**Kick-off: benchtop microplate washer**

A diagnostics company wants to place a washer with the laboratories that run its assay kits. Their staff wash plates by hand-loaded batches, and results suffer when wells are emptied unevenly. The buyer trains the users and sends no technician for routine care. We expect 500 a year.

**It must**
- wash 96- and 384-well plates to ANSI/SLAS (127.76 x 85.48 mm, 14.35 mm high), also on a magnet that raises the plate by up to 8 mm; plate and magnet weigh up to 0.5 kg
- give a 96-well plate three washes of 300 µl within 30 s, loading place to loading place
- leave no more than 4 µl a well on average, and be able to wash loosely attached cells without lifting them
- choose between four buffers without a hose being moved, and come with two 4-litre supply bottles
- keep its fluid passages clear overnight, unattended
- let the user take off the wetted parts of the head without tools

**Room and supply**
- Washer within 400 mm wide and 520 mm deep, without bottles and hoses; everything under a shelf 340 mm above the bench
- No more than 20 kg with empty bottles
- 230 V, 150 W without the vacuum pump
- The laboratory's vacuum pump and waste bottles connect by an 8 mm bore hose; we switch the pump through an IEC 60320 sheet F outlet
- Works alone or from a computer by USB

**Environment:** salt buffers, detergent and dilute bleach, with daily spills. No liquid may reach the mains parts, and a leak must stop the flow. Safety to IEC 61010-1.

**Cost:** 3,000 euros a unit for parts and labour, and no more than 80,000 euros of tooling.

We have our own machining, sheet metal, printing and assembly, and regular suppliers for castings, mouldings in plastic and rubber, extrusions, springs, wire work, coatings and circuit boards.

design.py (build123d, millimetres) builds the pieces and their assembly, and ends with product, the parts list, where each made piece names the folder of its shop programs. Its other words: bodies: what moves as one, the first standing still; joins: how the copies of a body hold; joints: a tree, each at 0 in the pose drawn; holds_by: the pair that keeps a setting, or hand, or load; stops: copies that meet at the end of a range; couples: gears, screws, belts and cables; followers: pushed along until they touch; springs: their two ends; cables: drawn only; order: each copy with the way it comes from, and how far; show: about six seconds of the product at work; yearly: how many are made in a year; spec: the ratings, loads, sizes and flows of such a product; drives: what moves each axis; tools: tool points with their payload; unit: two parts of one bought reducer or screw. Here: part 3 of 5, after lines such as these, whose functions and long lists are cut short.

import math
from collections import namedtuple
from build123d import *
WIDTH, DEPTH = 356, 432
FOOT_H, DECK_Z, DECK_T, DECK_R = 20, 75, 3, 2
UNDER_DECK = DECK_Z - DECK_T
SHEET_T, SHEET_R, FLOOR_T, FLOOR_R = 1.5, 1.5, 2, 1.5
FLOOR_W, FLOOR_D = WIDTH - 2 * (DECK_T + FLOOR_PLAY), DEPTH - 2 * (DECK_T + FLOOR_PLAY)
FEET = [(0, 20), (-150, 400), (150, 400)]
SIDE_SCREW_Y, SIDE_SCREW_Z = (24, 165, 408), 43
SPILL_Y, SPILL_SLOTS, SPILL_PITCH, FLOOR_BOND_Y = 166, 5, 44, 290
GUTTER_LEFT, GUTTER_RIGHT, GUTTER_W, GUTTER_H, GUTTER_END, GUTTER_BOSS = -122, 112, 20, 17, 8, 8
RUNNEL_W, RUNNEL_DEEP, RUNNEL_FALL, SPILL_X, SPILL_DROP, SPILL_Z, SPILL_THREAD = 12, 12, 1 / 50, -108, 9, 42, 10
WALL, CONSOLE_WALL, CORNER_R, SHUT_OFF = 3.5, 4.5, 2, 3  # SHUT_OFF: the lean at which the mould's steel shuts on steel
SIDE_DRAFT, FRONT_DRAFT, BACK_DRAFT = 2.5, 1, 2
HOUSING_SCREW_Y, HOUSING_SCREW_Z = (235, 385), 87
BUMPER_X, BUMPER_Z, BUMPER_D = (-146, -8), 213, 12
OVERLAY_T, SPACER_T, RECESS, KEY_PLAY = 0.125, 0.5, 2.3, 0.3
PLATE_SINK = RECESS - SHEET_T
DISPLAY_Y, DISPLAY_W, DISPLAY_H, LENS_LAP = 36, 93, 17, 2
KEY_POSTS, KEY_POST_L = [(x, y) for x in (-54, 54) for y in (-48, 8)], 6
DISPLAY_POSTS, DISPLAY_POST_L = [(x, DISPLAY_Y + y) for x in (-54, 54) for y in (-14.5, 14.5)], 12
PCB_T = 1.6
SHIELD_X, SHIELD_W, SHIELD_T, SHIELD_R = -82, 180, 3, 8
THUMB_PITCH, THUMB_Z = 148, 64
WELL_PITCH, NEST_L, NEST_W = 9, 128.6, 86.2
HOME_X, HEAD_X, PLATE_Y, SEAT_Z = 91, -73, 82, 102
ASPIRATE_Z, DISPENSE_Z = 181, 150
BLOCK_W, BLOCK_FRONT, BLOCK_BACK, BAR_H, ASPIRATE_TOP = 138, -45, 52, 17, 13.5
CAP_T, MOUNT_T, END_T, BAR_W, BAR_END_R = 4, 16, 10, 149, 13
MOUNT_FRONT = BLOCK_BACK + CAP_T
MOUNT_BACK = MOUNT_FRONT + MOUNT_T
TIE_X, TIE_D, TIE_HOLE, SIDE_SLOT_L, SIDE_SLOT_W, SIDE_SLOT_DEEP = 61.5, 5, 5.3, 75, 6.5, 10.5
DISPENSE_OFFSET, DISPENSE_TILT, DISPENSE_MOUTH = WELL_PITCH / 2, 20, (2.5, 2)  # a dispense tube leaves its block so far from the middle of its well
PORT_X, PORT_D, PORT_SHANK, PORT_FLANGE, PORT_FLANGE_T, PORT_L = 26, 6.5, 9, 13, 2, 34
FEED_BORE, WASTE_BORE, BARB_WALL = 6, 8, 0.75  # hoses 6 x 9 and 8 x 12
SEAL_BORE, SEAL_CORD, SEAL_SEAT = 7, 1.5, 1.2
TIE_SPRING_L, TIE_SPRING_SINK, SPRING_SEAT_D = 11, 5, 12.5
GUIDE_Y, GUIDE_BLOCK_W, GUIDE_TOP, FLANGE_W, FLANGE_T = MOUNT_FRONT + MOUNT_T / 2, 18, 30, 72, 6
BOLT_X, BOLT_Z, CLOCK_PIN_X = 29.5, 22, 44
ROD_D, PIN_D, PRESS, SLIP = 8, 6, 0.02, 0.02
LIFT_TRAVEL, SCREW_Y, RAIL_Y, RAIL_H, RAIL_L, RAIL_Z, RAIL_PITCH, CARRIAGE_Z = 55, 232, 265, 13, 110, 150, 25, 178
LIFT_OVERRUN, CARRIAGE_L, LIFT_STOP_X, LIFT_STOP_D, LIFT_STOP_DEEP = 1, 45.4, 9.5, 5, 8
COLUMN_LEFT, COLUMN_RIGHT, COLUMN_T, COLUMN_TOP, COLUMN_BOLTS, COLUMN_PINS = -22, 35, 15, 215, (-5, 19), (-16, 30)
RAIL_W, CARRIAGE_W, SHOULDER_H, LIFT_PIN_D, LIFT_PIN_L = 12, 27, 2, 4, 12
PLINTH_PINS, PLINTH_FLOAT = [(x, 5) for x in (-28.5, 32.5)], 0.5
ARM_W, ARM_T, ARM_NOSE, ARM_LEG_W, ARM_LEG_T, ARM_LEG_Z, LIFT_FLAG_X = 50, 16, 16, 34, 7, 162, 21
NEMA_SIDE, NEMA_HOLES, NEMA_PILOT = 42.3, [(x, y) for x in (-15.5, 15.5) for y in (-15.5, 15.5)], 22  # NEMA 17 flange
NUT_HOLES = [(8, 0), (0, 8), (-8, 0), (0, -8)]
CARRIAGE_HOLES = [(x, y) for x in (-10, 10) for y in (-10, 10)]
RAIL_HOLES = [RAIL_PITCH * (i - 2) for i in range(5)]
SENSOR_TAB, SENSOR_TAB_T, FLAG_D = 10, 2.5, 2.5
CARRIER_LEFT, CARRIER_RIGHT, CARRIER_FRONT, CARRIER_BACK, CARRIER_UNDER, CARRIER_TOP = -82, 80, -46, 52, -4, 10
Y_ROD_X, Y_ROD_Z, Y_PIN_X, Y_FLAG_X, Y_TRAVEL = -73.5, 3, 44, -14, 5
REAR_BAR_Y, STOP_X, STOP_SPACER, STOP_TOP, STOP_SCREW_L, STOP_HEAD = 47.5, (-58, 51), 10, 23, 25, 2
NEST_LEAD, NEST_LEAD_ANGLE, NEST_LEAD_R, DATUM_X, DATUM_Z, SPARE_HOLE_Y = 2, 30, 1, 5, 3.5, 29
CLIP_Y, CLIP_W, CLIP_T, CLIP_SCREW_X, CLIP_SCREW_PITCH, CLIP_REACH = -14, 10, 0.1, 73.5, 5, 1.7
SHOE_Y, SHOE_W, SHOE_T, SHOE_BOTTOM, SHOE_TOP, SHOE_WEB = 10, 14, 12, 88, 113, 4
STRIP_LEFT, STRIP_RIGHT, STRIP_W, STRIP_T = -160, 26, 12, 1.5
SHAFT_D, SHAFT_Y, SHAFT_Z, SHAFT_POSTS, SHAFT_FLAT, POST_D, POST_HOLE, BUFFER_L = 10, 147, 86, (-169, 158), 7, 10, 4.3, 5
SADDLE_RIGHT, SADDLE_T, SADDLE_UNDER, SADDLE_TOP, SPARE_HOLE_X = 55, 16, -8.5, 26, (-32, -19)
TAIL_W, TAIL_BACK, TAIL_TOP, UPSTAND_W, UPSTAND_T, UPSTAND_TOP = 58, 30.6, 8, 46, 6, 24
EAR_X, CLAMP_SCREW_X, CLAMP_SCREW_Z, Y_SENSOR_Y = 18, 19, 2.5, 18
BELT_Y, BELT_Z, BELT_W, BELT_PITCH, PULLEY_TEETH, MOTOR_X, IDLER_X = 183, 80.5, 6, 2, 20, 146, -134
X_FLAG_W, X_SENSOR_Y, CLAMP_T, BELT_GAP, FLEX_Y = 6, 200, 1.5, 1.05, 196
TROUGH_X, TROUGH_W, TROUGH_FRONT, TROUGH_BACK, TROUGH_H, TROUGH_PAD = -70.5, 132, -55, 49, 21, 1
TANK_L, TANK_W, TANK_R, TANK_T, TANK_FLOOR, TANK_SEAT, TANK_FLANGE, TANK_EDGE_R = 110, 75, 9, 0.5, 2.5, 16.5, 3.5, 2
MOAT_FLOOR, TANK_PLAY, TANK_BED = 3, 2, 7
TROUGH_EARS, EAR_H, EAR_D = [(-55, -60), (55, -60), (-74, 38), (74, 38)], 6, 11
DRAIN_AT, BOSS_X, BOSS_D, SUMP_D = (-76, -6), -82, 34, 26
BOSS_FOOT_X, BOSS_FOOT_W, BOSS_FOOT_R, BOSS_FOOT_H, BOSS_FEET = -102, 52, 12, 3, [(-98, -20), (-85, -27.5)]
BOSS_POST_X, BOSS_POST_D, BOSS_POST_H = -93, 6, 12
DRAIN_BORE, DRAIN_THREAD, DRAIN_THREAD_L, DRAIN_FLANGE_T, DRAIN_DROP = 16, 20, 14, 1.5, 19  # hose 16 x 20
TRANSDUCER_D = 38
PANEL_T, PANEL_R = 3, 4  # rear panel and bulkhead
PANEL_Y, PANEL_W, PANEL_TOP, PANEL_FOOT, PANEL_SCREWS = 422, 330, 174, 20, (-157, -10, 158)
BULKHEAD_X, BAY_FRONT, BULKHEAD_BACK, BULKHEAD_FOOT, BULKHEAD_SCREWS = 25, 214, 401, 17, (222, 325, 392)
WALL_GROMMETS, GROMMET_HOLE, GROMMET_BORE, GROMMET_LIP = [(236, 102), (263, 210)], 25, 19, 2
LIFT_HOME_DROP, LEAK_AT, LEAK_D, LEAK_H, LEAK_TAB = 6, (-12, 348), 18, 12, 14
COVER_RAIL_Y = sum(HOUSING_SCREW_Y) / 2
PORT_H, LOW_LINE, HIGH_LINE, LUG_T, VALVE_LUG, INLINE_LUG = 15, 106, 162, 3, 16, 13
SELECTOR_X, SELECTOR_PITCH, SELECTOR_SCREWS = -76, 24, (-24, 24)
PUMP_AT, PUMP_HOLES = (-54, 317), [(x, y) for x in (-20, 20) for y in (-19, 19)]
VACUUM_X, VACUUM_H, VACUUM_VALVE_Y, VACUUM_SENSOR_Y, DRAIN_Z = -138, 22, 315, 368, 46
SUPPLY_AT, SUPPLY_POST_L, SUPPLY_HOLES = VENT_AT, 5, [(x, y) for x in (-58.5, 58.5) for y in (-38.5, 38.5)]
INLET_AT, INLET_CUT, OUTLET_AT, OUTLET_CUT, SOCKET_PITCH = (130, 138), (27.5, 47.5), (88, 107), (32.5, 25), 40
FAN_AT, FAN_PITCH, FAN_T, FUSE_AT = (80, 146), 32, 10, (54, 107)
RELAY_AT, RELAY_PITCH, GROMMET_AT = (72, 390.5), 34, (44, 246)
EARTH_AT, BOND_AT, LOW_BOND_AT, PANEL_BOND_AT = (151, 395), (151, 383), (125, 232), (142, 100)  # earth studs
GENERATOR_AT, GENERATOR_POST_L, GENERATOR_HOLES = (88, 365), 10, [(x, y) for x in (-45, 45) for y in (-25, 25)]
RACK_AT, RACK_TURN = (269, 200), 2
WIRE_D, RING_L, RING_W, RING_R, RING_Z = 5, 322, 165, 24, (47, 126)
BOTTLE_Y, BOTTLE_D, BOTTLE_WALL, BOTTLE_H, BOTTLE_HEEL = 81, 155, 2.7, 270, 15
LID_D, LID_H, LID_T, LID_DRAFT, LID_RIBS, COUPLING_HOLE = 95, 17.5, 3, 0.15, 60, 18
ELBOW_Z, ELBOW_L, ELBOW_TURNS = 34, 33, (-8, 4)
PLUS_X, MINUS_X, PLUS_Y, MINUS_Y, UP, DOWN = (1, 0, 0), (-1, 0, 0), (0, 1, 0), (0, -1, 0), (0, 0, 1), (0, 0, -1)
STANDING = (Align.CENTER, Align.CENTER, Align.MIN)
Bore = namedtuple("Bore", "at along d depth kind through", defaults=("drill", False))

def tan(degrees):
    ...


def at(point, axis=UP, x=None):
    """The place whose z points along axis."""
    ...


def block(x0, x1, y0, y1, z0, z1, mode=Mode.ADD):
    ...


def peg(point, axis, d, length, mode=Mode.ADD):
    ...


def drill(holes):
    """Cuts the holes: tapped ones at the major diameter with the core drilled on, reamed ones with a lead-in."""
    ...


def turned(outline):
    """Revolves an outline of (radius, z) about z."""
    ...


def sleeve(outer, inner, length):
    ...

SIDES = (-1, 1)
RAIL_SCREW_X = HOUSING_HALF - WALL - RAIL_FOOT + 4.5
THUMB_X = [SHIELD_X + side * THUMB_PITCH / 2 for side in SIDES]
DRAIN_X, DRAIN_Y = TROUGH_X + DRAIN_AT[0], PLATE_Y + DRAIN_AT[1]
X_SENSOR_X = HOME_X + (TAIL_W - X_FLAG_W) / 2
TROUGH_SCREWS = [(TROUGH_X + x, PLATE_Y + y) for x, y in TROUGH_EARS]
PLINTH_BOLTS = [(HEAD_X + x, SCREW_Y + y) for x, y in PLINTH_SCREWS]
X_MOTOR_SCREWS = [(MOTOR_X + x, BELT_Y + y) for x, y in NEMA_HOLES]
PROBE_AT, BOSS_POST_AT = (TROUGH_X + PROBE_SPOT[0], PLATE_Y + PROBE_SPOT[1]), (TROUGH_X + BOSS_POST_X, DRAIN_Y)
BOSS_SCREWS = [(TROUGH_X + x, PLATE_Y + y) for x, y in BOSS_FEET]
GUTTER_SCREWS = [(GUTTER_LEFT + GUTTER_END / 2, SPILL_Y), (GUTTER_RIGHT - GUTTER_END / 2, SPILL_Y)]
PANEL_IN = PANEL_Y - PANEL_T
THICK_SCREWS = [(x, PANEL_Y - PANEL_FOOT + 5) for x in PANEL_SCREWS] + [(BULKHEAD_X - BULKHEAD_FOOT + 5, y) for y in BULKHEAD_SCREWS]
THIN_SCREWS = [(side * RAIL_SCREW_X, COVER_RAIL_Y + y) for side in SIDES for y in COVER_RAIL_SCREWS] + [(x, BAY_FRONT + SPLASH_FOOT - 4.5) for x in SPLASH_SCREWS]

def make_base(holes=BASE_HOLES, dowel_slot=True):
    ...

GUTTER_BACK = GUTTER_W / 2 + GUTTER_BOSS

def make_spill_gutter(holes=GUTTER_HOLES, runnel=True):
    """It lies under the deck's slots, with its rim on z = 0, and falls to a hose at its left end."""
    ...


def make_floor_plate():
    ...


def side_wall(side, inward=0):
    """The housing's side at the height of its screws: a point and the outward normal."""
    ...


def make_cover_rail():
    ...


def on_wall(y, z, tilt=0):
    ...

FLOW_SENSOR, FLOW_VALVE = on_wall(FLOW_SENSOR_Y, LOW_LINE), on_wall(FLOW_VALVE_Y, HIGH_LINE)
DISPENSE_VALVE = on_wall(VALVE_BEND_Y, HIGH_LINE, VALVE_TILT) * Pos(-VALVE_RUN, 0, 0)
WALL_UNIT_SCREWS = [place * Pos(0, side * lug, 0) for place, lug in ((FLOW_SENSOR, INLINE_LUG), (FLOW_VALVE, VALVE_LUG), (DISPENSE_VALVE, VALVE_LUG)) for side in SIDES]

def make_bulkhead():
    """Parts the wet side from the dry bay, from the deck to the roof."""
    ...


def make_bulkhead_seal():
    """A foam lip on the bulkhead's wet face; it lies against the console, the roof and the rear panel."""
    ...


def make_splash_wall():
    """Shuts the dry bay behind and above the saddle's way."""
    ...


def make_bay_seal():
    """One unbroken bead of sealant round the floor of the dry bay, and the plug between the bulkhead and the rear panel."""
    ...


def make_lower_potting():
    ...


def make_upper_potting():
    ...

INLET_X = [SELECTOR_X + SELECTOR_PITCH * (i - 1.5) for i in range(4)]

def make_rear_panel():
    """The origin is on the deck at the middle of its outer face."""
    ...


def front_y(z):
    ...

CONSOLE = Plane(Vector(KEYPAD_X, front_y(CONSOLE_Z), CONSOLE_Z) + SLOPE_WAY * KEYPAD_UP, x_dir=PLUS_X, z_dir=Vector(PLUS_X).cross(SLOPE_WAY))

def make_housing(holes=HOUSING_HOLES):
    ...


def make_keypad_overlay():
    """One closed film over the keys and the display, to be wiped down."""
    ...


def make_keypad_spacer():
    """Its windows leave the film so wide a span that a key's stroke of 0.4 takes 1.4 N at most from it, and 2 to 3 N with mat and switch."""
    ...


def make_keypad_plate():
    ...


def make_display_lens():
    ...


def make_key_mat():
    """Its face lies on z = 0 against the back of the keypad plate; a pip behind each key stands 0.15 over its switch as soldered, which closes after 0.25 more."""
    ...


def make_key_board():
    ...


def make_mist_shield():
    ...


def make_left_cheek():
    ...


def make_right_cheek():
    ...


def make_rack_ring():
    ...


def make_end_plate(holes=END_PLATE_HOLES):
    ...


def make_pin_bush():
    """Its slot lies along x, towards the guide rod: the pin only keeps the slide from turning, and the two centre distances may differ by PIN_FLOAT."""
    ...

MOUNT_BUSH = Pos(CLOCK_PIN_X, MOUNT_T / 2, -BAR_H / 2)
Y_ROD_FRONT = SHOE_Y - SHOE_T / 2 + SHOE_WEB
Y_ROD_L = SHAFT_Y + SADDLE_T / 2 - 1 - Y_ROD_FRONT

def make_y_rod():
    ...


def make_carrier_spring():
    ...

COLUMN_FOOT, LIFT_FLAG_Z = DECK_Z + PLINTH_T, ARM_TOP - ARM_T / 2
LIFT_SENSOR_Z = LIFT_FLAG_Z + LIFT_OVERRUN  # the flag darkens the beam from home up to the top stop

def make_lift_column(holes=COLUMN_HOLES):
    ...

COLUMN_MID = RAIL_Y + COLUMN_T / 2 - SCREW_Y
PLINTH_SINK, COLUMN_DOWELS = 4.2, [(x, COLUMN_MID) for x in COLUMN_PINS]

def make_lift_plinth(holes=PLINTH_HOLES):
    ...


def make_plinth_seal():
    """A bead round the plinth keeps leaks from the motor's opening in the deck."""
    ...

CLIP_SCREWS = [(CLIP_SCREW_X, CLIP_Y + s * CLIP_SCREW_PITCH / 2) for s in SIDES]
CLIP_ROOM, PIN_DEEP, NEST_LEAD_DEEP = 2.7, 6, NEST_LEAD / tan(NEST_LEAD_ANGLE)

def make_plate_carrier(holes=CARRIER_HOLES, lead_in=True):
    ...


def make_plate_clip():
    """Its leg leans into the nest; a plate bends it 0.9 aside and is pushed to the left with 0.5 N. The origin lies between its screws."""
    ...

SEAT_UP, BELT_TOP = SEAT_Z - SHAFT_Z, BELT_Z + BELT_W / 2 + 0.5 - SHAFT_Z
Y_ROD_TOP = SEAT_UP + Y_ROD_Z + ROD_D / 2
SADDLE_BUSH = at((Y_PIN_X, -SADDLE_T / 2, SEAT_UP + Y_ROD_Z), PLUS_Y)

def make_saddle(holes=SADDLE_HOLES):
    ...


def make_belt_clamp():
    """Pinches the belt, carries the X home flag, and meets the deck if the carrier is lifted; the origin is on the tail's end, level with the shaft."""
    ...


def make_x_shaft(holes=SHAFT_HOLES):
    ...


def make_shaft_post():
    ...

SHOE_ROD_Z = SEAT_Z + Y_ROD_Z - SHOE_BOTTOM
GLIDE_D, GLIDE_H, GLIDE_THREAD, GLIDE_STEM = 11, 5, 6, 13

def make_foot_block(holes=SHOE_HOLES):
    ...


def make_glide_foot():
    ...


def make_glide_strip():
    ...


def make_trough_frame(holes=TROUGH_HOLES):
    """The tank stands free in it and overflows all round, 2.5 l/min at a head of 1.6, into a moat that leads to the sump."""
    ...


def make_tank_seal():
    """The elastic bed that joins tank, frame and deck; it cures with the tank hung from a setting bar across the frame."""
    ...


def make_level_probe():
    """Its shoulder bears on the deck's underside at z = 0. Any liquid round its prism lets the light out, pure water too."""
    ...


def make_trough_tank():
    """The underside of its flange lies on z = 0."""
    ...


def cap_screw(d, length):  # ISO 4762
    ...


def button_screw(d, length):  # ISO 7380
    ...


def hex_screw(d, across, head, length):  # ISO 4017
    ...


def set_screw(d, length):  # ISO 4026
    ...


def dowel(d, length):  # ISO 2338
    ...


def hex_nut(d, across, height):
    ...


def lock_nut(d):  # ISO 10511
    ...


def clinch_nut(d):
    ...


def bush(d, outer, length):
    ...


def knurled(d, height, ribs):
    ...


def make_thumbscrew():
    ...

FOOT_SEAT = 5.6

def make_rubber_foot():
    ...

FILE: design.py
def make_bumper():
    with BuildPart() as bumper:
        Cylinder(BUMPER_D / 2, 6, align=STANDING)
        fillet(bumper.edges().group_by(Axis.Z)[-1], 3.5)
    return bumper.part


def make_grommet():
    bore, groove, low = GROMMET_BORE / 2, GROMMET_HOLE / 2, -DECK_T - GROMMET_LIP
    return turned([(bore, low), (15, low), (15, -DECK_T), (groove, -DECK_T), (groove, 0), (15, 0), (15, GROMMET_LIP), (bore, GROMMET_LIP)])


def make_o_ring():
    with BuildPart() as ring:
        Torus((SEAL_BORE + SEAL_CORD) / 2, SEAL_CORD / 2)
    return ring.part


RING_T, SPRING_WASHER_T, CLIP_WAY = 0.8, 0.9, 1.8


def make_ring_terminal():
    with BuildPart() as terminal:
        Cylinder(4, RING_T, align=STANDING)
        block(-9, 0, -1.8, 1.8, 0, RING_T)
        peg((-8, 0, 2), MINUS_X, 4, 8)
        Hole(4.3 / 2)
    return terminal.part


def make_cable_clip():
    with BuildPart() as clip:
        Box(10, 11, 2 * CLIP_WAY, align=STANDING)
        with Locations((0, 0, CLIP_WAY)):
            Box(10, 8, 1.2, mode=Mode.SUBTRACT)
    return clip.part


def make_hose_tie():
    strap = sleeve(11, FEED_BORE, 2.5)
    with BuildPart() as tie:
        with Locations((0, 0, -1.25)):
            add(strap)
        block(-2.5, 2.5, 4.6, 8.1, -2.35, 2.35)
    return tie.part


def make_bypass_tie():
    strap = sleeve(BYPASS_D + 0.4, BYPASS_BORE, 1.8)
    with BuildPart() as tie:
        with Locations((0, 0, -0.9)):
            add(strap)
        block(-1.4, 1.4, 1.7, 4.1, -1.5, 1.5)
        block(-0.8, 0.8, 2.2, 4.1, -0.9, 0.9, Mode.SUBTRACT)
    return tie.part


# ======== Motors, guides and belt

NEMA_FRONT, NEMA_REAR, X_MOTOR_L, LIFT_MOTOR_L, LEAD_SCREW_L, LEAD = 8, 9, 34, 40, 150, 2


def nema_slice(top, height):
    with BuildPart() as piece:
        block(-NEMA_SIDE / 2, NEMA_SIDE / 2, -NEMA_SIDE / 2, NEMA_SIDE / 2, top - height, top)
        chamfer(piece.edges().filter_by(Axis.Z), 4.5)
    return piece.part


def nema_caps(length, shaft_d):
    front, rear = nema_slice(0, NEMA_FRONT), nema_slice(NEMA_REAR - length, NEMA_REAR)
    with BuildPart() as caps:
        add([front, rear])
        Cylinder(NEMA_PILOT / 2, 2, align=STANDING)
        drill([Bore((0, 0, 2), DOWN, shaft_d + 0.2, NEMA_FRONT + 1)] + [Bore((x, y, 0), DOWN, 3, 4.5) for x, y in NEMA_HOLES])
        block(-8, 8, -NEMA_SIDE / 2, 6 - NEMA_SIDE / 2, 3 - length, 8 - length, Mode.SUBTRACT)  # socket for the leads' plug
    return caps.part


def nema_stator(length):
    return nema_slice(-NEMA_FRONT, length - NEMA_FRONT - NEMA_REAR)


def make_x_motor_shaft():
    with BuildPart() as shaft:
        peg((0, 0, 1.2 - NEMA_FRONT), UP, 5, 24 + NEMA_FRONT - 1.2)
        block(-3, 3, 2, 3, 9, 24, Mode.SUBTRACT)
    return shaft.part


def make_lead_screw():
    return turned([(0, 1.2 - NEMA_FRONT), (4, 1.2 - NEMA_FRONT), (4, LEAD_SCREW_L - 0.8), (3.2, LEAD_SCREW_L), (0, LEAD_SCREW_L)])


NUT_FLANGE_T, NUT_SEAT = 3.5, 78.5


def make_lead_nut():
    """It shares its screw's origin; the flange bears at z = NUT_SEAT."""
    with BuildPart() as nut:
        peg((0, 0, NUT_SEAT - 10), UP, 10.2, 15)
        peg((0, 0, NUT_SEAT), UP, 22, NUT_FLANGE_T)
        drill([Bore((0, 0, NUT_SEAT - 10), UP, 8.1, 15)] + [Bore((x, y, NUT_SEAT), UP, 3.5, NUT_FLANGE_T) for x, y in NUT_HOLES])
    return nut.part


RAIL_SEAT = 3.5


def rail_section(play):
    w, waist, h = RAIL_W / 2 + play, 5 + play, 8 + play
    half = [(w, -play), (w, 3.6), (waist, 4.6), (waist, 5.4), (w, 6.4), (w, h)]
    with BuildSketch(Plane.YZ) as section:
        Polygon(*half, *[(-y, z) for y, z in half[::-1]], align=None)
    return section.sketch


def make_lift_rail():
    section = rail_section(0)
    with BuildPart() as rail:
        extrude(section, amount=RAIL_L / 2, both=True)
        with Locations(*[(x, 0, 8) for x in RAIL_HOLES]):
            CounterBoreHole(3.5 / 2, 3, 8 - RAIL_SEAT)
    return rail.part


def make_lift_carriage():
    section = rail_section(0.1)
    with BuildPart() as carriage:
        block(-16.2, 16.2, -CARRIAGE_W / 2, CARRIAGE_W / 2, 3, RAIL_H)
        block(-CARRIAGE_L / 2, CARRIAGE_L / 2, -13.1, 13.1, 3, RAIL_H - 0.5)
        extrude(section, amount=23, both=True, mode=Mode.SUBTRACT)
        drill([Bore((x, y, RAIL_H), DOWN, 3, 3.5) for x, y in CARRIAGE_HOLES])
    return carriage.part


Y_MOTOR_L, Y_FLANGE_T, Y_PUSH_L = 34, 2, SHAFT_Y + TAIL_BACK - PLATE_Y - CARRIER_BACK + PIN_DEEP


def make_y_motor():
    with BuildPart() as motor:
        block(-14, 14, -14, 14, -Y_MOTOR_L, 0)
        chamfer(motor.edges().filter_by(Axis.Z), 3)
        with BuildSketch():
            SlotCenterToCenter(2 * EAR_X, 8)
        extrude(amount=-Y_FLANGE_T)
        peg((0, 0, 0), UP, 10, 14)
        block(4, 11, 14, 18, -24, -13)  # socket for the flat cable and the Y switch's lead
        drill([Bore((0, 0, 14), DOWN, 4.1, 16), Bore((0, 0, -2), DOWN, 7, 2 * Y_TRAVEL + 3)] + [Bore((s * EAR_X, 0, 0), DOWN, 3.3, Y_FLANGE_T) for s in SIDES])
    return motor.part


def make_y_motor_shaft():
    back = -Y_TRAVEL - 5
    return turned([(0, back), (3.4, back), (3.4, back + 3), (2, back + 3), (2, Y_PUSH_L), (0, Y_PUSH_L)])


PULLEY_R, BELT_SPAN = PULLEY_TEETH * BELT_PITCH / (2 * math.pi), MOTOR_X - IDLER_X
BELT_BACK, BELT_LAND, BELT_TOOTH = 0.36, 0.254, 0.7
PULLEY_HUB, PULLEY_FACE = 7, 7


def toothed_wheel(z, flange_d):
    with BuildPart() as wheel:
        with BuildSketch(Plane.XY.offset(z)):
            Circle(PULLEY_R - BELT_LAND)
            with PolarLocations(PULLEY_R - BELT_LAND, PULLEY_TEETH):
                Polygon((0.3, 0.75), (-0.75, 0.4), (-0.75, -0.4), (0.3, -0.75), align=None, mode=Mode.SUBTRACT)
        extrude(amount=PULLEY_FACE)
        for start in (z - 1, z + PULLEY_FACE):
            peg((0, 0, start), UP, flange_d, 1)
    return wheel.part


def make_x_pulley():
    wheel = toothed_wheel(PULLEY_HUB + 1, 16)
    with BuildPart() as pulley:
        add(wheel)
        Cylinder(8, PULLEY_HUB, align=STANDING)
        Hole(2.5)
        drill([Bore((0, 0, PULLEY_HUB / 2), PLUS_X, 3, 8)])
    return pulley.part


IDLER_H = 2 * (BELT_Z - DECK_Z)


def make_idler_wheel():
    wheel = toothed_wheel((IDLER_H - PULLEY_FACE) / 2, 18)
    with BuildPart() as idler:
        add(wheel)
        Hole(4.03)
    return idler.part


def make_idler_hub():
    return turned([(2.55, 0), (5, 0), (5, 0.5), (4, 0.5), (4, IDLER_H - 0.5), (5, IDLER_H - 0.5), (5, IDLER_H), (2.55, IDLER_H)])


def belt_point(s, h):
    """The point s along the pitch line, clockwise from the top of the first pulley, and h outside it."""
    turn, s = divmod(s, BELT_SPAN + math.pi * PULLEY_R)
    angle = max(s - BELT_SPAN, 0) / PULLEY_R
    x, y = min(s, BELT_SPAN) + (PULLEY_R + h) * math.sin(angle), (PULLEY_R + h) * math.cos(angle)
    return (BELT_SPAN - x, -y) if turn % 2 else (x, y)


def make_belt():
    tooth = [(-0.62, 0), (-0.3, BELT_TOOTH), (0.3, BELT_TOOTH), (0.62, 0)]
    inside = [belt_point(k * BELT_PITCH + u, -BELT_LAND - deep) for k in range(BELT_SPAN + PULLEY_TEETH) for u, deep in tooth]
    with BuildPart() as belt:
        with BuildSketch():
            with Locations((BELT_SPAN / 2, 0)):
                SlotCenterToCenter(BELT_SPAN, 2 * (PULLEY_R + BELT_BACK))
            Polygon(*inside[::-1], align=None, mode=Mode.SUBTRACT)
        extrude(amount=BELT_W / 2, both=True)
    return belt.part


def make_home_sensor():
    with BuildPart() as sensor:
        block(-6.5, 6.5, -3, 3, 0, 11)
        block(-2.5, 2.5, -3, 3, 3, 11, Mode.SUBTRACT)
        block(0, SENSOR_TAB + 3.5, -3, 3, 0, SENSOR_TAB_T)
        drill([Bore((SENSOR_TAB, 0, 0), UP, 3.2, SENSOR_TAB_T)])
    return sensor.part


def make_leak_sensor():
    """Its window looks at the deck from 0.5 above it."""
    with BuildPart() as sensor:
        peg((0, 0, 0.5), UP, LEAK_D, LEAK_H - 0.5)
        block(LEAK_D / 2 - 3, LEAK_TAB + 4, -4, 4, 0, SENSOR_TAB_T)
        drill([Bore((LEAK_TAB, 0, 0), UP, 3.2, SENSOR_TAB_T)])
    return sensor.part


# ======== Fluid units: ports along x, screw lugs on z = 0

VALVE_REACH, INLINE_REACH, PUMP_REACH, BYPASS_X, BARB_L = 24, 17, 30, 12, 8
UNIT_TAP, VALVE_HALF, BYPASS_BORE, BYPASS_D, HOSE_D = 8, 12, 2, 4, 9
DRAIN_BARB_L, FITTING_L, ELBOW_REACH, SPILL_HEX_L = 20, 9, 14, 5


def barb(point, axis, hose=FEED_BORE, length=BARB_L):
    """A barb for a hose of that bore; its root is at point."""
    with Locations(at(point, axis)):
        Cylinder(hose / 2, length / 2, align=STANDING)
        with Locations((0, 0, length / 2)):
            Cone(hose / 2 + 0.55, hose / 2 - 0.15, length / 2, align=STANDING)


def ports(reach, height, screws, hose=FEED_BORE):
    for side in SIDES:
        peg((0, 0, height), (side, 0, 0), hose + 3, reach - BARB_L)
        barb((side * (reach - BARB_L), 0, height), (side, 0, 0), hose)
    drill([Bore((-reach, 0, height), PLUS_X, hose - 2 * BARB_WALL, 2 * reach)] + [Bore((x, y, 0), UP, 3.4, LUG_T) for x, y in screws])


def lugs(reach):
    with BuildSketch() as outline:
        SlotCenterToCenter(2 * reach, 7, rotation=90)
    return outline.sketch


def valve(height=PORT_H, hose=FEED_BORE, bypass=False):
    foot = lugs(VALVE_LUG)
    with BuildPart() as unit:
        extrude(foot, amount=LUG_T)
        block(-14, 14, -VALVE_HALF, VALVE_HALF, 0, height + 10)
        peg((0, 0, height + 10), UP, 2 * VALVE_HALF, 28)
        for side in SIDES * bypass:
            barb((side * BYPASS_X, -VALVE_HALF, height), MINUS_Y, BYPASS_BORE)
            drill([Bore((side * BYPASS_X, 0, height), MINUS_Y, 1.2, VALVE_HALF + BARB_L)])
        ports(VALVE_REACH, height, [(0, side * VALVE_LUG) for side in SIDES], hose)
    return unit.part


def inline_unit(height, hose=FEED_BORE):
    foot = lugs(INLINE_LUG)
    with BuildPart() as unit:
        extrude(foot, amount=LUG_T)
        block(-7, 7, -6, 6, 0, height)
        peg((-8, 0, height), PLUS_X, 18, 16)
        ports(INLINE_REACH, height, [(0, side * INLINE_LUG) for side in SIDES], hose)
    return unit.part


PUMP_H = 110


def make_dispense_pump():
    with BuildPart() as pump:
        block(-26, 26, -24, 24, 0, LUG_T)
        block(-19, 19, -15, 15, 0, 40)
        peg((0, 0, 20), PLUS_Y, 14, 27)  # the relief valve, from the outlet back to the inlet
        peg((0, 0, 40), UP, 46, PUMP_H - 40)
        ports(PUMP_REACH, LOW_LINE - DECK_Z, PUMP_HOLES)
    return pump.part


FILTER_D, FILTER_L, FILTER_THREAD = 16, 22, 10


def make_inlet_filter():
    """It screws by hand into an inlet from outside, and seals on its O-ring at z = 0."""
    grip = knurled(FILTER_D, FILTER_L, 16)
    with BuildPart() as strainer:
        add(grip)
        peg((0, 0, 0), DOWN, FILTER_THREAD, UNIT_TAP - 1)
        barb((0, 0, FILTER_L), UP)
        drill([Bore((0, 0, -UNIT_TAP), UP, FEED_BORE - 2 * BARB_WALL, UNIT_TAP + FILTER_L + BARB_L)])
    return strainer.part


SELECTOR_T, INLET_BOSS = 24, PANEL_T + 1


def make_buffer_selector():
    """Four valves on one block; its back lies on y = 0 and the inlets reach through the rear panel."""
    inlets = [x - SELECTOR_X for x in INLET_X]
    with BuildPart() as selector:
        block(-50, 50, -SELECTOR_T, 0, -12, 12)
        for x in inlets:
            peg((x, -SELECTOR_T / 2, 12), UP, 21, 36)
            peg((x, 0, 0), PLUS_Y, 14, INLET_BOSS)
        barb((inlets[0], -SELECTOR_T, 0), MINUS_Y)
        drill([Bore((x, INLET_BOSS, 0), MINUS_Y, d, depth) for x in inlets for d, depth in ((FILTER_THREAD, UNIT_TAP), (4.5, INLET_BOSS + 14))]
              + [Bore((inlets[0], -SELECTOR_T - BARB_L, 0), PLUS_Y, 4.5, 22), Bore((inlets[0], -SELECTOR_T / 2, 0), PLUS_X, 4, 3 * SELECTOR_PITCH)]
              + [Bore((x, 0, 0), MINUS_Y, 3, UNIT_TAP) for x in SELECTOR_SCREWS])
    return selector.part


def panel_fitting(hose, length=BARB_L):
    """Its flange bears on the panel's outside at z = 0."""
    flange = hex_nut(3, hose + 8, 3)
    with BuildPart() as fitting:
        add(flange)
        peg((0, 0, 0), DOWN, hose + 4, FITTING_L)
        barb((0, 0, 3), UP, hose, length)
        barb((0, 0, -FITTING_L), DOWN, hose, length)
        Hole(hose / 2 - BARB_WALL)
    return fitting.part


def make_drain_outlet():
    """Its flange bears on the floor of the sump at z = 0; the bore takes 4 l/min from a full moat."""
    bore, flange = DRAIN_BORE / 2 - BARB_WALL, SUMP_D / 2 - 0.25
    body = turned([(bore, -DRAIN_THREAD_L), (DRAIN_THREAD / 2, -DRAIN_THREAD_L), (DRAIN_THREAD / 2, 0), (flange, 0), (flange, DRAIN_FLANGE_T), (bore, DRAIN_FLANGE_T)])
    with BuildPart() as outlet:
        add(body)
        with BuildSketch():  # for a hexagon key
            RegularPolygon(bore + 0.25, 6, major_radius=False)
        extrude(amount=DRAIN_FLANGE_T, both=True, mode=Mode.SUBTRACT)
    return outlet.part


ELBOW_TAP = 11


def make_drain_barb():
    """An elbow; the outlet draws its socket against the deck's underside at z = 0."""
    bore = DRAIN_BORE - 2 * BARB_WALL
    with BuildPart() as fitting:
        peg((0, 0, 0), UP, DRAIN_THREAD + 6, DRAIN_DROP + DRAIN_BORE / 2 + 3)
        peg((0, 0, DRAIN_DROP), MINUS_Y, DRAIN_BORE + 3, ELBOW_REACH)
        barb((0, -ELBOW_REACH, DRAIN_DROP), MINUS_Y, DRAIN_BORE, DRAIN_BARB_L)
        drill([Bore((0, 0, 0), UP, DRAIN_THREAD, ELBOW_TAP), Bore((0, 0, 0), UP, bore + 1, DRAIN_DROP + DRAIN_BORE / 2 - 0.5), Bore((0, 0, DRAIN_DROP), MINUS_Y, bore, ELBOW_REACH + DRAIN_BARB_L)])
    return fitting.part

def make_gutter_barb():
    """Its shoulder bears on the gutter at z = 0."""
    flange = hex_nut(3, 13, SPILL_HEX_L)
    with BuildPart() as fitting:
        add(flange)
        peg((0, 0, 0), DOWN, SPILL_THREAD, FITTING_L)
        barb((0, 0, SPILL_HEX_L), UP, WASTE_BORE)
        Hole(WASTE_BORE / 2 - BARB_WALL)
    return fitting.part


COUPLING_H = 19


def make_coupling_body():
    """Panel-mount quick coupling with its thumb latch; the flange bears on the cap at z = 0."""
    with BuildPart() as coupling:
        add(turned([(2.4, -22), (3, -22), (3.8, -17), (3.35, -17), (3.35, -11), (COUPLING_HOLE / 2, -11), (COUPLING_HOLE / 2, 0), (15, 0), (15, 2), (11, 4), (10, 4), (10, COUPLING_H - 5),
                    (11.5, COUPLING_H - 5), (11.5, COUPLING_H - 3), (9.5, COUPLING_H - 3), (9.5, COUPLING_H), (5, COUPLING_H), (5, 6), (2.4, 6)]))
        block(9, 14, -5, 5, COUPLING_H - 11, COUPLING_H - 3)
    return coupling.part


def make_coupling_elbow():
    with BuildPart() as elbow:
        peg((0, 0, 6), UP, 10, COUPLING_H - 6)
        peg((0, 0, COUPLING_H), UP, 17, ELBOW_Z + 7 - COUPLING_H)
        fillet(elbow.edges().group_by(Axis.Z)[-1], 2)
        peg((0, 0, ELBOW_Z), PLUS_X, 11, 12)
        for k in range(3):
            with Locations(at((12 + 7 * k, 0, ELBOW_Z), PLUS_X)):
                Cone(FEED_BORE / 2 + 1, FEED_BORE / 2, 7, align=STANDING)
        drill([Bore((0, 0, 6), UP, 6, ELBOW_Z - 3), Bore((0, 0, ELBOW_Z), PLUS_X, FEED_BORE - 2 * BARB_WALL, ELBOW_L)])
    return elbow.part


DIP_L = BOTTLE_H - 18



def make_display():
    """2 x 24 characters; the face of its board lies on z = 0."""
    with BuildPart() as display:
        block(-58, 58, -18.5, 18.5, -PCB_T, 0)
        block(-49, 49, -12, 12, 0, 10)
        block(-DISPLAY_W / 2, DISPLAY_W / 2, -DISPLAY_H / 2, DISPLAY_H / 2, 8.5, 10, Mode.SUBTRACT)
        block(-25, 20, -8, 8, -PCB_T - 4, -PCB_T)
        drill([Bore((x, y - DISPLAY_Y, 0), DOWN, 3.2, PCB_T) for x, y in DISPLAY_POSTS])
    return display.part


def make_display_glass():
    with BuildPart() as glass:
        block(-DISPLAY_W / 2, DISPLAY_W / 2, -DISPLAY_H / 2, DISPLAY_H / 2, 8.5, 9.8)
    return glass.part


SUPPLY_L, SUPPLY_W, SUPPLY_H, TERMINAL_STEP, TERMINAL_PITCH, TERMINAL_H = 159, 97, 30, 17, 9.5, 17
TERMINALS = [TERMINAL_PITCH * k - 40.75 for k in range(7)]  # L, N, earth, -V, -V, +V, +V
TERMINAL_EDGE, TERMINAL_ROW = SUPPLY_L / 2 - TERMINAL_STEP, (TERMINALS[0] - 5.5, TERMINALS[-1] + 5.5)


def make_power_supply():
    with BuildPart() as supply:
        block(-SUPPLY_L / 2, TERMINAL_EDGE, -SUPPLY_W / 2, SUPPLY_W / 2, 0, SUPPLY_H)
        Box(SUPPLY_L, SUPPLY_W, 1.5, align=STANDING)
        block(TERMINAL_EDGE, SUPPLY_L / 2 - 2, *TERMINAL_ROW, 0, TERMINAL_H)
        with Locations(*[(TERMINAL_EDGE + 7.5, TERMINALS[0] + TERMINAL_PITCH * (k - 0.5), 0) for k in range(8)]):
            Box(15, 1.5, SUPPLY_H - 5, align=STANDING)
        with Locations(*[(TERMINAL_EDGE + TERMINAL_STEP / 2, y, TERMINAL_H) for y in TERMINALS]):
            Cylinder(3.3, 2.5, align=STANDING)
        peg((TERMINAL_EDGE, SUPPLY_W / 2 - 5, SUPPLY_H / 2), PLUS_X, 5, 4)  # trimmer
        with Locations((-TERMINAL_STEP / 2, 0, SUPPLY_H)):
            with GridLocations(8, 8, 16, 10):
                Cylinder(2.5, 2, mode=Mode.SUBTRACT)
        drill([Bore((x, y, 0), UP, 3, 2) for x, y in SUPPLY_HOLES])
    return supply.part


def make_terminal_cover():
    with BuildPart() as cover:
        block(TERMINAL_EDGE + 0.3, SUPPLY_L / 2, *TERMINAL_ROW, SUPPLY_H - 1.7, SUPPLY_H - 0.5)
        block(SUPPLY_L / 2 - 1.2, SUPPLY_L / 2, *TERMINAL_ROW, SUPPLY_H - 7.5, SUPPLY_H - 0.5)
    return cover.part


INLET_DEEP, OUTLET_DEEP, TAB_L, SOCKET_T = 24, 20, 8, 3


def panel_socket(width, height, depth):
    """A socket for that cut-out: its flange, with two screw lugs, on z = 0, and its body below."""
    with BuildPart() as socket:
        with BuildSketch():
            RectangleRounded(width + 3.5, height + 4, 2)
            with GridLocations(SOCKET_PITCH, 1, 2, 1):
                Circle(5)
            make_hull()
        extrude(amount=SOCKET_T)
        with BuildSketch():
            RectangleRounded(width - 0.4, height - 0.4, 2.3)
        extrude(amount=-depth)
        with Locations(*[(side * SOCKET_PITCH / 2, 0, SOCKET_T) for side in SIDES]):
            CounterSinkHole(3.4 / 2, 6.72 / 2, counter_sink_angle=90)
    return socket.part


def make_mains_inlet():
    body = panel_socket(*INLET_CUT, INLET_DEEP)
    with BuildPart() as inlet:
        add(body)
        with BuildSketch(Plane.XY.offset(SOCKET_T)):
            with Locations((0, -13.5)):
                Polygon((-12.3, -8.3), (12.3, -8.3), (12.3, 3.3), (7.3, 8.3), (-7.3, 8.3), (-12.3, 3.3), align=None)
        extrude(amount=-16.5, mode=Mode.SUBTRACT)
        for x, y in ((-7, -15.5), (7, -15.5), (0, -11.5)):
            block(x - 1, x + 1, y - 2, y + 2, -14, 1)
        block(-12, 12, -3.5, 4, 3, 3.8)  # fuse drawer
        block(-9, 9, 8, 20, 3, 6)  # rocker
        for x, y in ((-7, 14), (7, 14), (0, -11.5)):
            block(x - 0.4, x + 0.4, y - 2.4, y + 2.4, -INLET_DEEP - TAB_L, -INLET_DEEP)
    return inlet.part


def make_pump_outlet():
    body = panel_socket(*OUTLET_CUT, OUTLET_DEEP)
    with BuildPart() as outlet:
        add(body)
        for x, y in ((-7, -2), (7, -2), (0, 3)):
            block(x - 1.2, x + 1.2, y - 2.4, y + 2.4, -12, 3, Mode.SUBTRACT)
            block(x - 0.4, x + 0.4, y - 2.4, y + 2.4, -OUTLET_DEEP - TAB_L, -OUTLET_DEEP)
    return outlet.part


FUSE_DEEP, FUSE_THREAD_L = 26, 10


def make_fuse_holder():
    """Its flange bears on the panel's outside at z = 0; the cap turns out by a coin."""
    with BuildPart() as holder:
        add(turned([(0, -FUSE_DEEP), (5, -FUSE_DEEP), (5, -FUSE_THREAD_L), (6, -FUSE_THREAD_L), (6, 0), (7.5, 0), (7.5, 2), (5.5, 2), (5.5, 6), (0, 6)]))
        block(-4, 4, -0.6, 0.6, 4.5, 6, Mode.SUBTRACT)
        for x in (-3, 3):
            block(x - 0.4, x + 0.4, -2.4, 2.4, -FUSE_DEEP - TAB_L, -FUSE_DEEP)
    return holder.part


def make_fan():
    with BuildPart() as fan:
        with BuildSketch():
            RectangleRounded(40, 40, 3)
            Circle(37.4 / 2, mode=Mode.SUBTRACT)
            Circle(21 / 2)
            with PolarLocations(14, 7):
                Rectangle(11, 5, rotation=25)
            with GridLocations(FAN_PITCH, FAN_PITCH, 2, 2):
                Circle(3.5 / 2, mode=Mode.SUBTRACT)
        extrude(amount=FAN_T)
    return fan.part


RELAY_H = 16


def make_relay():
    with BuildPart() as relay:
        block(-21, 21, -9, 9, 0, 2)
        block(-13, 13, -9, 9, 0, RELAY_H)
        drill([Bore((s * RELAY_PITCH / 2, 0, 0), UP, 3.4, 2) for s in SIDES])
    return relay.part


GENERATOR_H = 28


def make_generator():
    with BuildPart() as generator:
        block(-50, 50, -30, 30, 0, GENERATOR_H)
        with BuildSketch(Plane.XY.offset(GENERATOR_H)):
            with GridLocations(1, 8, 1, 6):
                Rectangle(100, 4)
        extrude(amount=-6, mode=Mode.SUBTRACT)
        drill([Bore((x, y, 0), UP, 3, 6) for x, y in GENERATOR_HOLES])
    return generator.part


TRANSDUCER_H = 8


def make_transducer():
    return turned([(0, 0), (0, -TRANSDUCER_H), (TRANSDUCER_D / 2 - 4, -TRANSDUCER_H), (TRANSDUCER_D / 2 - 4, -3), (TRANSDUCER_D / 2, -3), (TRANSDUCER_D / 2, 0)])


# ======== Places

ASPIRATE, DISPENSE = Pos(HEAD_X, PLATE_Y, ASPIRATE_Z), Pos(HEAD_X, PLATE_Y, DISPENSE_Z)
MANIFOLDS = [(ASPIRATE, 0, -1), (DISPENSE, DISPENSE_OFFSET, 1)]  # place, offset of the channels, side of the port
TIES = [place * at((s * TIE_X, BLOCK_FRONT - END_T + TIE_SPRING_SINK, 0), MINUS_Y) for place in (ASPIRATE, DISPENSE) for s in SIDES]
BOLTS = [ASPIRATE * at((s * BOLT_X, MOUNT_BACK - FLANGE_T, BOLT_Z), MINUS_Y) for s in SIDES]
CARRIER, SADDLE, LIFT = Pos(HOME_X, PLATE_Y, SEAT_Z), Pos(HOME_X, SHAFT_Y, SHAFT_Z), Pos(HEAD_X, SCREW_Y, 0)
SHOE = Pos(HOME_X + Y_ROD_X, SHOE_Y, SHOE_BOTTOM)
TROUGH, RACK = Pos(TROUGH_X, PLATE_Y, DECK_Z), Pos(*RACK_AT, 0) * Rot(0, 0, RACK_TURN)
KEYPAD, X_MOTOR, LIFT_MOTOR = Location(CONSOLE), at((MOTOR_X, BELT_Y, UNDER_DECK), UP, MINUS_Y), at((HEAD_X, SCREW_Y, DECK_Z), UP, PLUS_Y)
PULLEY = at((MOTOR_X, BELT_Y, BELT_Z + PULLEY_FACE / 2 + 1 + PULLEY_HUB), DOWN)
Y_MOTOR = SADDLE * at((0, TAIL_BACK, SEAT_UP), MINUS_Y)
SENSORS = [at((X_SENSOR_X, X_SENSOR_Y, DECK_Z), UP, PLUS_Y), SADDLE * at((Y_FLAG_X, Y_SENSOR_Y, TAIL_TOP), UP, MINUS_X),
           at((HEAD_X + LIFT_FLAG_X, RAIL_Y, LIFT_SENSOR_Z), MINUS_Y)]
MOUTHS = [RACK * Pos(0, s * BOTTLE_Y, WIRE_D + BOTTLE_H) for s in SIDES]
COUPLINGS = [mouth * Pos(0, 0, LID_T) * Rot(0, 0, turn) for mouth, turn in zip(MOUTHS, ELBOW_TURNS)]
FLOOR_TOP, LINE_X, PORT_END = FOOT_H + FLOOR_T, BULKHEAD_X - PORT_H, MOUNT_FRONT + PORT_L
WASTE_FITTING, DRAIN_FITTING = at((VACUUM_X, PANEL_Y, DECK_Z + VACUUM_H), PLUS_Y), at((DRAIN_X, DEPTH, DRAIN_Z), PLUS_Y)
GUTTER, SPILL_FITTING = Pos(0, SPILL_Y, UNDER_DECK), at((SPILL_X, DEPTH, SPILL_Z), PLUS_Y)
SUPPLY = at((*SUPPLY_AT, DECK_Z + SUPPLY_POST_L), UP, PLUS_Y)
STUDS = [(Pos(*EARTH_AT, DECK_Z), DECK_T), (Pos(*BOND_AT, DECK_Z), DECK_T), (at((*LOW_BOND_AT, UNDER_DECK), DOWN), DECK_T),  # bare face, and the sheet's thickness
         (at((FLOOR_W / 2 - FLOOR_T, FLOOR_BOND_Y, SIDE_SCREW_Z), MINUS_X), FLOOR_T), (at((PANEL_BOND_AT[0], PANEL_IN, PANEL_BOND_AT[1]), MINUS_Y), PANEL_T)]
FLEX_CLIPS = [Pos(2, FLEX_Y, DECK_Z), Pos(HOME_X - 5, FLEX_Y, SEAT_Z + 14)]
TIE_BACK = BARB_L - 2.5  # a hose tie sits so far from its barb's tip
HOSE_TIES = ([at((PUMP_AT[0] + PUMP_REACH - TIE_BACK, PUMP_AT[1], LOW_LINE), PLUS_X)]
             + [place * at((s * (reach - TIE_BACK), 0, PORT_H), PLUS_X)
                for place, reach in ((FLOW_SENSOR, INLINE_REACH), (FLOW_VALVE, VALVE_REACH), (DISPENSE_VALVE, VALVE_REACH)) for s in SIDES]
             + [DISPENSE * at((PORT_X, PORT_END - 6, 0), MINUS_Y)])
BYPASS_TIES = [FLOW_VALVE * at((s * BYPASS_X, TIE_BACK - VALVE_HALF - BARB_L, PORT_H), MINUS_Y) for s in SIDES]
LEAK_SENSOR, FILTER_Y = at((*LEAK_AT, DECK_Z), UP, MINUS_Y), PANEL_IN + INLET_BOSS


def on_deck(x, y):
    return at((x, y, DECK_Z), UP, PLUS_Y)


def on_panel(x, z):
    return at((x, PANEL_Y, z), PLUS_Y, MINUS_X)


def each(piece, places):
    return [place * piece for place in places]


if __name__ == "__main__":
    end_plate, ring, m3x6, m3x8, m3x10 = make_end_plate(), make_rack_ring(), button_screw(3, 6), button_screw(3, 8), cap_screw(3, 10)
    rod_bush, sensor, unit_screw = bush(ROD_D, ROD_D + 2, 10), make_home_sensor(), button_screw(3, 10)
    grommet, m3_nut, m3x20 = make_grommet(), clinch_nut(3), button_screw(3, 20)
    assembly = Compound(children=[
        make_base(),  # Base-1
        Pos(0, DEPTH / 2, FOOT_H) * make_floor_plate(),  # Floor plate-1
        *each(m3x8, [at((s * WIDTH / 2, y, SIDE_SCREW_Z), (s, 0, 0)) for s in SIDES for y in SIDE_SCREW_Y]),  # Floor screw
        *each(m3_nut, [at((s * (FLOOR_W / 2 - FLOOR_T), y, SIDE_SCREW_Z), (-s, 0, 0)) for s in SIDES for y in SIDE_SCREW_Y]),  # Floor nut
        *each(make_rubber_foot(), [Pos(x, y, FOOT_H) for x, y in FEET]),  # Foot
        *each(button_screw(5, 12), [at((x, y, FOOT_H - FOOT_SEAT), DOWN) for x, y in FEET]),  # Foot screw
        *each(clinch_nut(5), [Pos(x, y, FLOOR_TOP) for x, y in FEET]),  # Foot nut
        *each(make_cover_rail(), [Pos(s * RAIL_SCREW_X, COVER_RAIL_Y, DECK_Z) * Rot(0, 0, 90 - 90 * s) for s in SIDES]),  # Cover rail
        *each(m3_nut, [at(side_wall(s, WALL + SHEET_T)[0] + (0, y, 0), tuple(-side_wall(s)[1])) for s in SIDES for y in HOUSING_SCREW_Y]),  # Rail nut
        make_bulkhead(),  # Bulkhead-1
        make_bulkhead_seal(),  # Bulkhead seal-1
        *each(m3_nut, [place * at((0, 0, -PANEL_T), DOWN) for place in WALL_UNIT_SCREWS]),  # Wall unit nut
        make_splash_wall(),  # Splash wall-1
        make_bay_seal(),  # Bay seal-1
        Pos(0, PANEL_Y, DECK_Z) * make_rear_panel(),  # Rear panel-1
        *each(m3x6, [Pos(x, y, DECK_Z + t) for spots, t in ((THICK_SCREWS, PANEL_T), (THIN_SCREWS, SHEET_T)) for x, y in spots]),  # Chassis screw
        *each(grommet, [Pos(*GROMMET_AT, DECK_Z), *[on_wall(y, z) for y, z in WALL_GROMMETS]]),  # Grommet
        Pos(BULKHEAD_X, *WALL_GROMMETS[0]) * make_lower_potting(),  # Lower potting-1
        Pos(BULKHEAD_X, *WALL_GROMMETS[1]) * make_upper_potting(),  # Upper potting-1
        LEAK_SENSOR * make_leak_sensor(),  # Leak sensor-1
        GUTTER * make_spill_gutter(),  # Spill gutter-1
        GUTTER * at((SPILL_X, GUTTER_BACK, -SPILL_DROP), PLUS_Y) * make_gutter_barb(),  # Gutter barb-1
        *each(m3x20, [at((x, y, UNDER_DECK - GUTTER_H), DOWN) for x, y in GUTTER_SCREWS]),  # Gutter screw
        make_housing(),  # Housing-1
        *each(m3x8, [at(side_wall(s)[0] + (0, y, 0), tuple(side_wall(s)[1])) for s in SIDES for y in HOUSING_SCREW_Y]),  # Housing screw
        *each(make_bumper(), [at((x, front_y(BUMPER_Z), BUMPER_Z), (0, -1, tan(FRONT_DRAFT))) for x in BUMPER_X]),  # Shield rest
        KEYPAD * Pos(0, 0, SPACER_T - PLATE_SINK) * make_keypad_overlay(),  # Keypad overlay-1
        KEYPAD * Pos(0, 0, -PLATE_SINK) * make_keypad_spacer(),  # Keypad spacer-1
        KEYPAD * Pos(0, 0, -RECESS) * make_keypad_plate(),  # Keypad plate-1
        KEYPAD * Pos(0, DISPLAY_Y, -RECESS) * make_display_lens(),  # Display lens-1
        KEYPAD * Pos(0, 0, -RECESS) * make_key_mat(),  # Key mat-1
        *each(sleeve(4.2, 3, KEY_POST_L), [KEYPAD * at((x, y, -PLATE_SINK), DOWN) for x, y in KEY_POSTS]),  # Key board post
        *each(sleeve(4.2, 3, DISPLAY_POST_L), [KEYPAD * at((x, y, -PLATE_SINK), DOWN) for x, y in DISPLAY_POSTS]),  # Display post
        KEYPAD * Pos(0, 0, -PLATE_SINK - KEY_POST_L - PCB_T) * make_key_board(),  # Key board-1
        KEYPAD * Pos(0, DISPLAY_Y, -PLATE_SINK - DISPLAY_POST_L) * make_display(),  # Display-1
        KEYPAD * Pos(0, DISPLAY_Y, -PLATE_SINK - DISPLAY_POST_L) * make_display_glass(),  # Display glass-1
        *each(m3x6, [KEYPAD * at((x, y, -PLATE_SINK - post - PCB_T), DOWN) for spots, post in ((KEY_POSTS, KEY_POST_L), (DISPLAY_POSTS, DISPLAY_POST_L)) for x, y in spots]),  # Console screw
        Pos(SHIELD_X, 0, 0) * make_mist_shield(),  # Mist shield-1
        at((SHIELD_X - SHIELD_W / 2, 0, 0), PLUS_X) * make_left_cheek(),  # Left cheek-1
        at((SHIELD_X + SHIELD_W / 2 - SHIELD_T, 0, 0), PLUS_X) * make_right_cheek(),  # Right cheek-1
        *each(make_thumbscrew(), [at((x, -SHIELD_T, THUMB_Z), MINUS_Y) for x in THUMB_X]),  # Thumbscrew
        *each(clinch_nut(4), [at((x, DECK_T, THUMB_Z), PLUS_Y) for x in THUMB_X]),  # Shield nut
        TROUGH * make_trough_frame(),  # Trough frame-1
        TROUGH * make_tank_seal(),  # Tank seal-1
        TROUGH * Pos(0, 0, TANK_SEAT) * make_trough_tank(),  # Trough tank-1
        Pos(*PROBE_AT, UNDER_DECK) * make_level_probe(),  # Level probe-1
        TROUGH * Pos(0, 0, TANK_FLOOR - TANK_T) * make_transducer(),  # Transducer-1
        TROUGH * Pos(*DRAIN_AT, MOAT_FLOOR - DRAIN_FLANGE_T) * make_drain_outlet(),  # Drain outlet-1
        at((DRAIN_X, DRAIN_Y, UNDER_DECK), DOWN) * make_drain_barb(),  # Drain barb-1
        *each(m3x10, [Pos(x, y, DECK_Z + EAR_H) for x, y in TROUGH_SCREWS]),  # Trough screw
        *each(m3x6, [Pos(x, y, DECK_Z + BOSS_FOOT_H) for x, y in BOSS_SCREWS]),  # Boss screw
        Pos(*BOSS_POST_AT, DECK_Z + TROUGH_H) * sleeve(BOSS_POST_D, 3.2, BOSS_POST_H),  # Boss post-1
        Pos(*BOSS_POST_AT, DECK_Z + TROUGH_H + BOSS_POST_H) * cap_screw(3, 40),  # Post screw-1
        Pos((STRIP_LEFT + STRIP_RIGHT) / 2, SHOE_Y, DECK_Z) * make_glide_strip(),  # Glide strip-1
        Pos(sum(SHAFT_POSTS) / 2, SHAFT_Y, SHAFT_Z) * make_x_shaft(),  # X shaft-1
        *each(make_shaft_post(), [Pos(x, SHAFT_Y, DECK_Z) for x in SHAFT_POSTS]),  # Shaft post
        *each(cap_screw(4, 25), [Pos(x, SHAFT_Y, SHAFT_Z + SHAFT_FLAT / 2) for x in SHAFT_POSTS]),  # Shaft screw
        *each(lock_nut(4), [at((x, SHAFT_Y, UNDER_DECK), DOWN, PLUS_Y) for x in SHAFT_POSTS]),  # Shaft nut
        *each(sleeve(15, SHAFT_D - 0.2, BUFFER_L), [at((x - s * POST_D / 2, SHAFT_Y, SHAFT_Z), (-s, 0, 0)) for x, s in zip(SHAFT_POSTS, SIDES)]),  # End buffer
        X_MOTOR * nema_caps(X_MOTOR_L, 5),  # X motor-1
        X_MOTOR * nema_stator(X_MOTOR_L),  # X motor stator-1
        X_MOTOR * make_x_motor_shaft(),  # X motor shaft-1
        *each(m3x6, [Pos(x, y, DECK_Z) for x, y in X_MOTOR_SCREWS]),  # X motor screw
        X_MOTOR * Pos(0, 0, DECK_T - 1) * sleeve(NEMA_PILOT, 5.1, 1),  # Shaft seal-1
        PULLEY * make_x_pulley(),  # X pulley-1
        PULLEY * at((7, 0, PULLEY_HUB / 2), PLUS_X) * set_screw(3, 5),  # Pulley screw-1
        Pos(IDLER_X, BELT_Y, DECK_Z) * make_idler_hub(),  # Idler hub-1
        Pos(IDLER_X, BELT_Y, DECK_Z) * make_idler_wheel(),  # Idler wheel-1
        Pos(IDLER_X, BELT_Y, DECK_Z + IDLER_H) * sleeve(10, 5.3, 1),  # Idler washer-1
        Pos(IDLER_X, BELT_Y, UNDER_DECK - 1) * sleeve(15, 5.3, 1),  # Slot washer-1
        Pos(IDLER_X, BELT_Y, DECK_Z + IDLER_H + 1) * cap_screw(5, 25),  # Idler screw-1
        at((IDLER_X, BELT_Y, UNDER_DECK - 1), DOWN) * lock_nut(5),  # Idler nut-1
        Pos(IDLER_X, BELT_Y, BELT_Z) * make_belt(),  # Belt-1
        *each(sensor, SENSORS),  # Home sensor
        *each(m3x6, [place * Pos(SENSOR_TAB, 0, SENSOR_TAB_T) for place in SENSORS] + [LEAK_SENSOR * Pos(LEAK_TAB, 0, SENSOR_TAB_T)]),  # Sensor screw
        SADDLE * make_saddle(),  # Saddle-1
        *each(bush(SHAFT_D, SHAFT_D + 2, 15), [SADDLE * at((x, 0, 0), (-s, 0, 0)) for x, s in zip((CARRIER_LEFT, SADDLE_RIGHT), SIDES)]),  # Saddle bush
        SADDLE * Pos(0, TAIL_BACK, 0) * make_belt_clamp(),  # Belt clamp-1
        *each(m3x6, [SADDLE * at((s * CLAMP_SCREW_X, TAIL_BACK + CLAMP_T, CLAMP_SCREW_Z), PLUS_Y) for s in SIDES]),  # Clamp screw
        Y_MOTOR * make_y_motor(),  # Y motor-1
        Y_MOTOR * make_y_motor_shaft(),  # Y motor shaft-1
        *each(cap_screw(3, 8), [Y_MOTOR * at((s * EAR_X, 0, -Y_FLANGE_T), DOWN) for s in SIDES]),  # Y motor screw
        at((HOME_X + Y_ROD_X, Y_ROD_FRONT + Y_ROD_L, SEAT_Z + Y_ROD_Z), MINUS_Y) * make_y_rod(),  # Y rod-1
        SHOE * make_foot_block(),  # Foot block-1
        SHOE * at((0, -SHOE_T / 2, SHOE_ROD_Z), MINUS_Y) * button_screw(4, 12),  # Foot block screw-1
        *each(button_screw(3, 5), [Pos(HOME_X + Y_ROD_X, y, SHAFT_Z + Y_ROD_TOP + 5) for y in (SHOE_Y + SHOE_WEB / 2, SHAFT_Y)]),  # Rod lock screw
        Pos(HOME_X + Y_ROD_X, SHOE_Y, DECK_Z + STRIP_T) * make_glide_foot(),  # Glide foot-1
        SHOE * at((0, 0, 0), DOWN) * hex_nut(GLIDE_THREAD, 10, 3),  # Glide nut-1
        SHOE * at((0, SHOE_T / 2, SHOE_ROD_Z), PLUS_Y) * make_carrier_spring(),  # Carrier spring-1
        CARRIER * make_plate_carrier(),  # Plate carrier-1
        *each(rod_bush, [CARRIER * at((Y_ROD_X, y, Y_ROD_Z), (0, -s, 0)) for y, s in zip((CARRIER_FRONT, CARRIER_BACK), SIDES)]),  # Carrier bush
        CARRIER * at((Y_PIN_X, CARRIER_BACK - PIN_DEEP, Y_ROD_Z), PLUS_Y) * dowel(PIN_D, 22),  # Carrier pin-1
        CARRIER * at((Y_FLAG_X, CARRIER_BACK - PIN_DEEP, 0), PLUS_Y) * dowel(FLAG_D, 36),  # Y flag-1
        CARRIER * Pos(0, CARRIER_BACK - PIN_DEEP / 2, CARRIER_TOP) * set_screw(3, 8),  # Carrier screw-1
        *each(hex_nut(3, 5.5, STOP_SPACER), [CARRIER * Pos(x, REAR_BAR_Y, CARRIER_TOP) for x in STOP_X]),  # Stop spacer
        *each(hex_screw(3, 5.5, STOP_HEAD, STOP_SCREW_L), [CARRIER * Pos(x, REAR_BAR_Y, STOP_TOP - STOP_HEAD) for x in STOP_X]),  # Stop screw
        *each(set_screw(3, 8), [CARRIER * at((s * DATUM_X, NEST_W / 2 + 8, DATUM_Z), PLUS_Y) for s in SIDES]),  # Datum screw
        CARRIER * Pos(CLIP_SCREW_X, CLIP_Y, CARRIER_TOP) * make_plate_clip(),  # Plate clip-1
        *each(cap_screw(2, 4), [CARRIER * Pos(x, y, CARRIER_TOP + CLIP_T) for x, y in CLIP_SCREWS]),  # Clip screw
        *each(make_pin_bush(), [SADDLE * SADDLE_BUSH, ASPIRATE * Pos(0, MOUNT_FRONT, 0) * MOUNT_BUSH]),  # Pin bush
        LIFT * Pos(0, 0, DECK_Z) * make_lift_plinth(),  # Lift plinth-1
        LIFT * Pos(0, 0, DECK_Z) * make_plinth_seal(),  # Plinth seal-1
        *each(cap_screw(4, 14), [Pos(x, y, COLUMN_FOOT) for x, y in PLINTH_BOLTS]),  # Plinth screw
        *each(clinch_nut(4), [at((x, y, UNDER_DECK), DOWN) for x, y in PLINTH_BOLTS]),  # Plinth nut

        *each(dowel(LIFT_PIN_D, LIFT_PIN_L), [LIFT * Pos(x, y, z) for spots, z in ((PLINTH_PINS, COLUMN_FOOT - LIFT_PIN_L), (COLUMN_DOWELS, DECK_Z)) for x, y in spots]),  # Lift dowel
        Pos(HEAD_X, RAIL_Y, COLUMN_FOOT) * make_lift_column(),  # Lift column-1
        *each(button_screw(6, 16), [LIFT * at((x, COLUMN_MID, DECK_Z + PLINTH_SINK), DOWN) for x in COLUMN_BOLTS]),  # Column screw
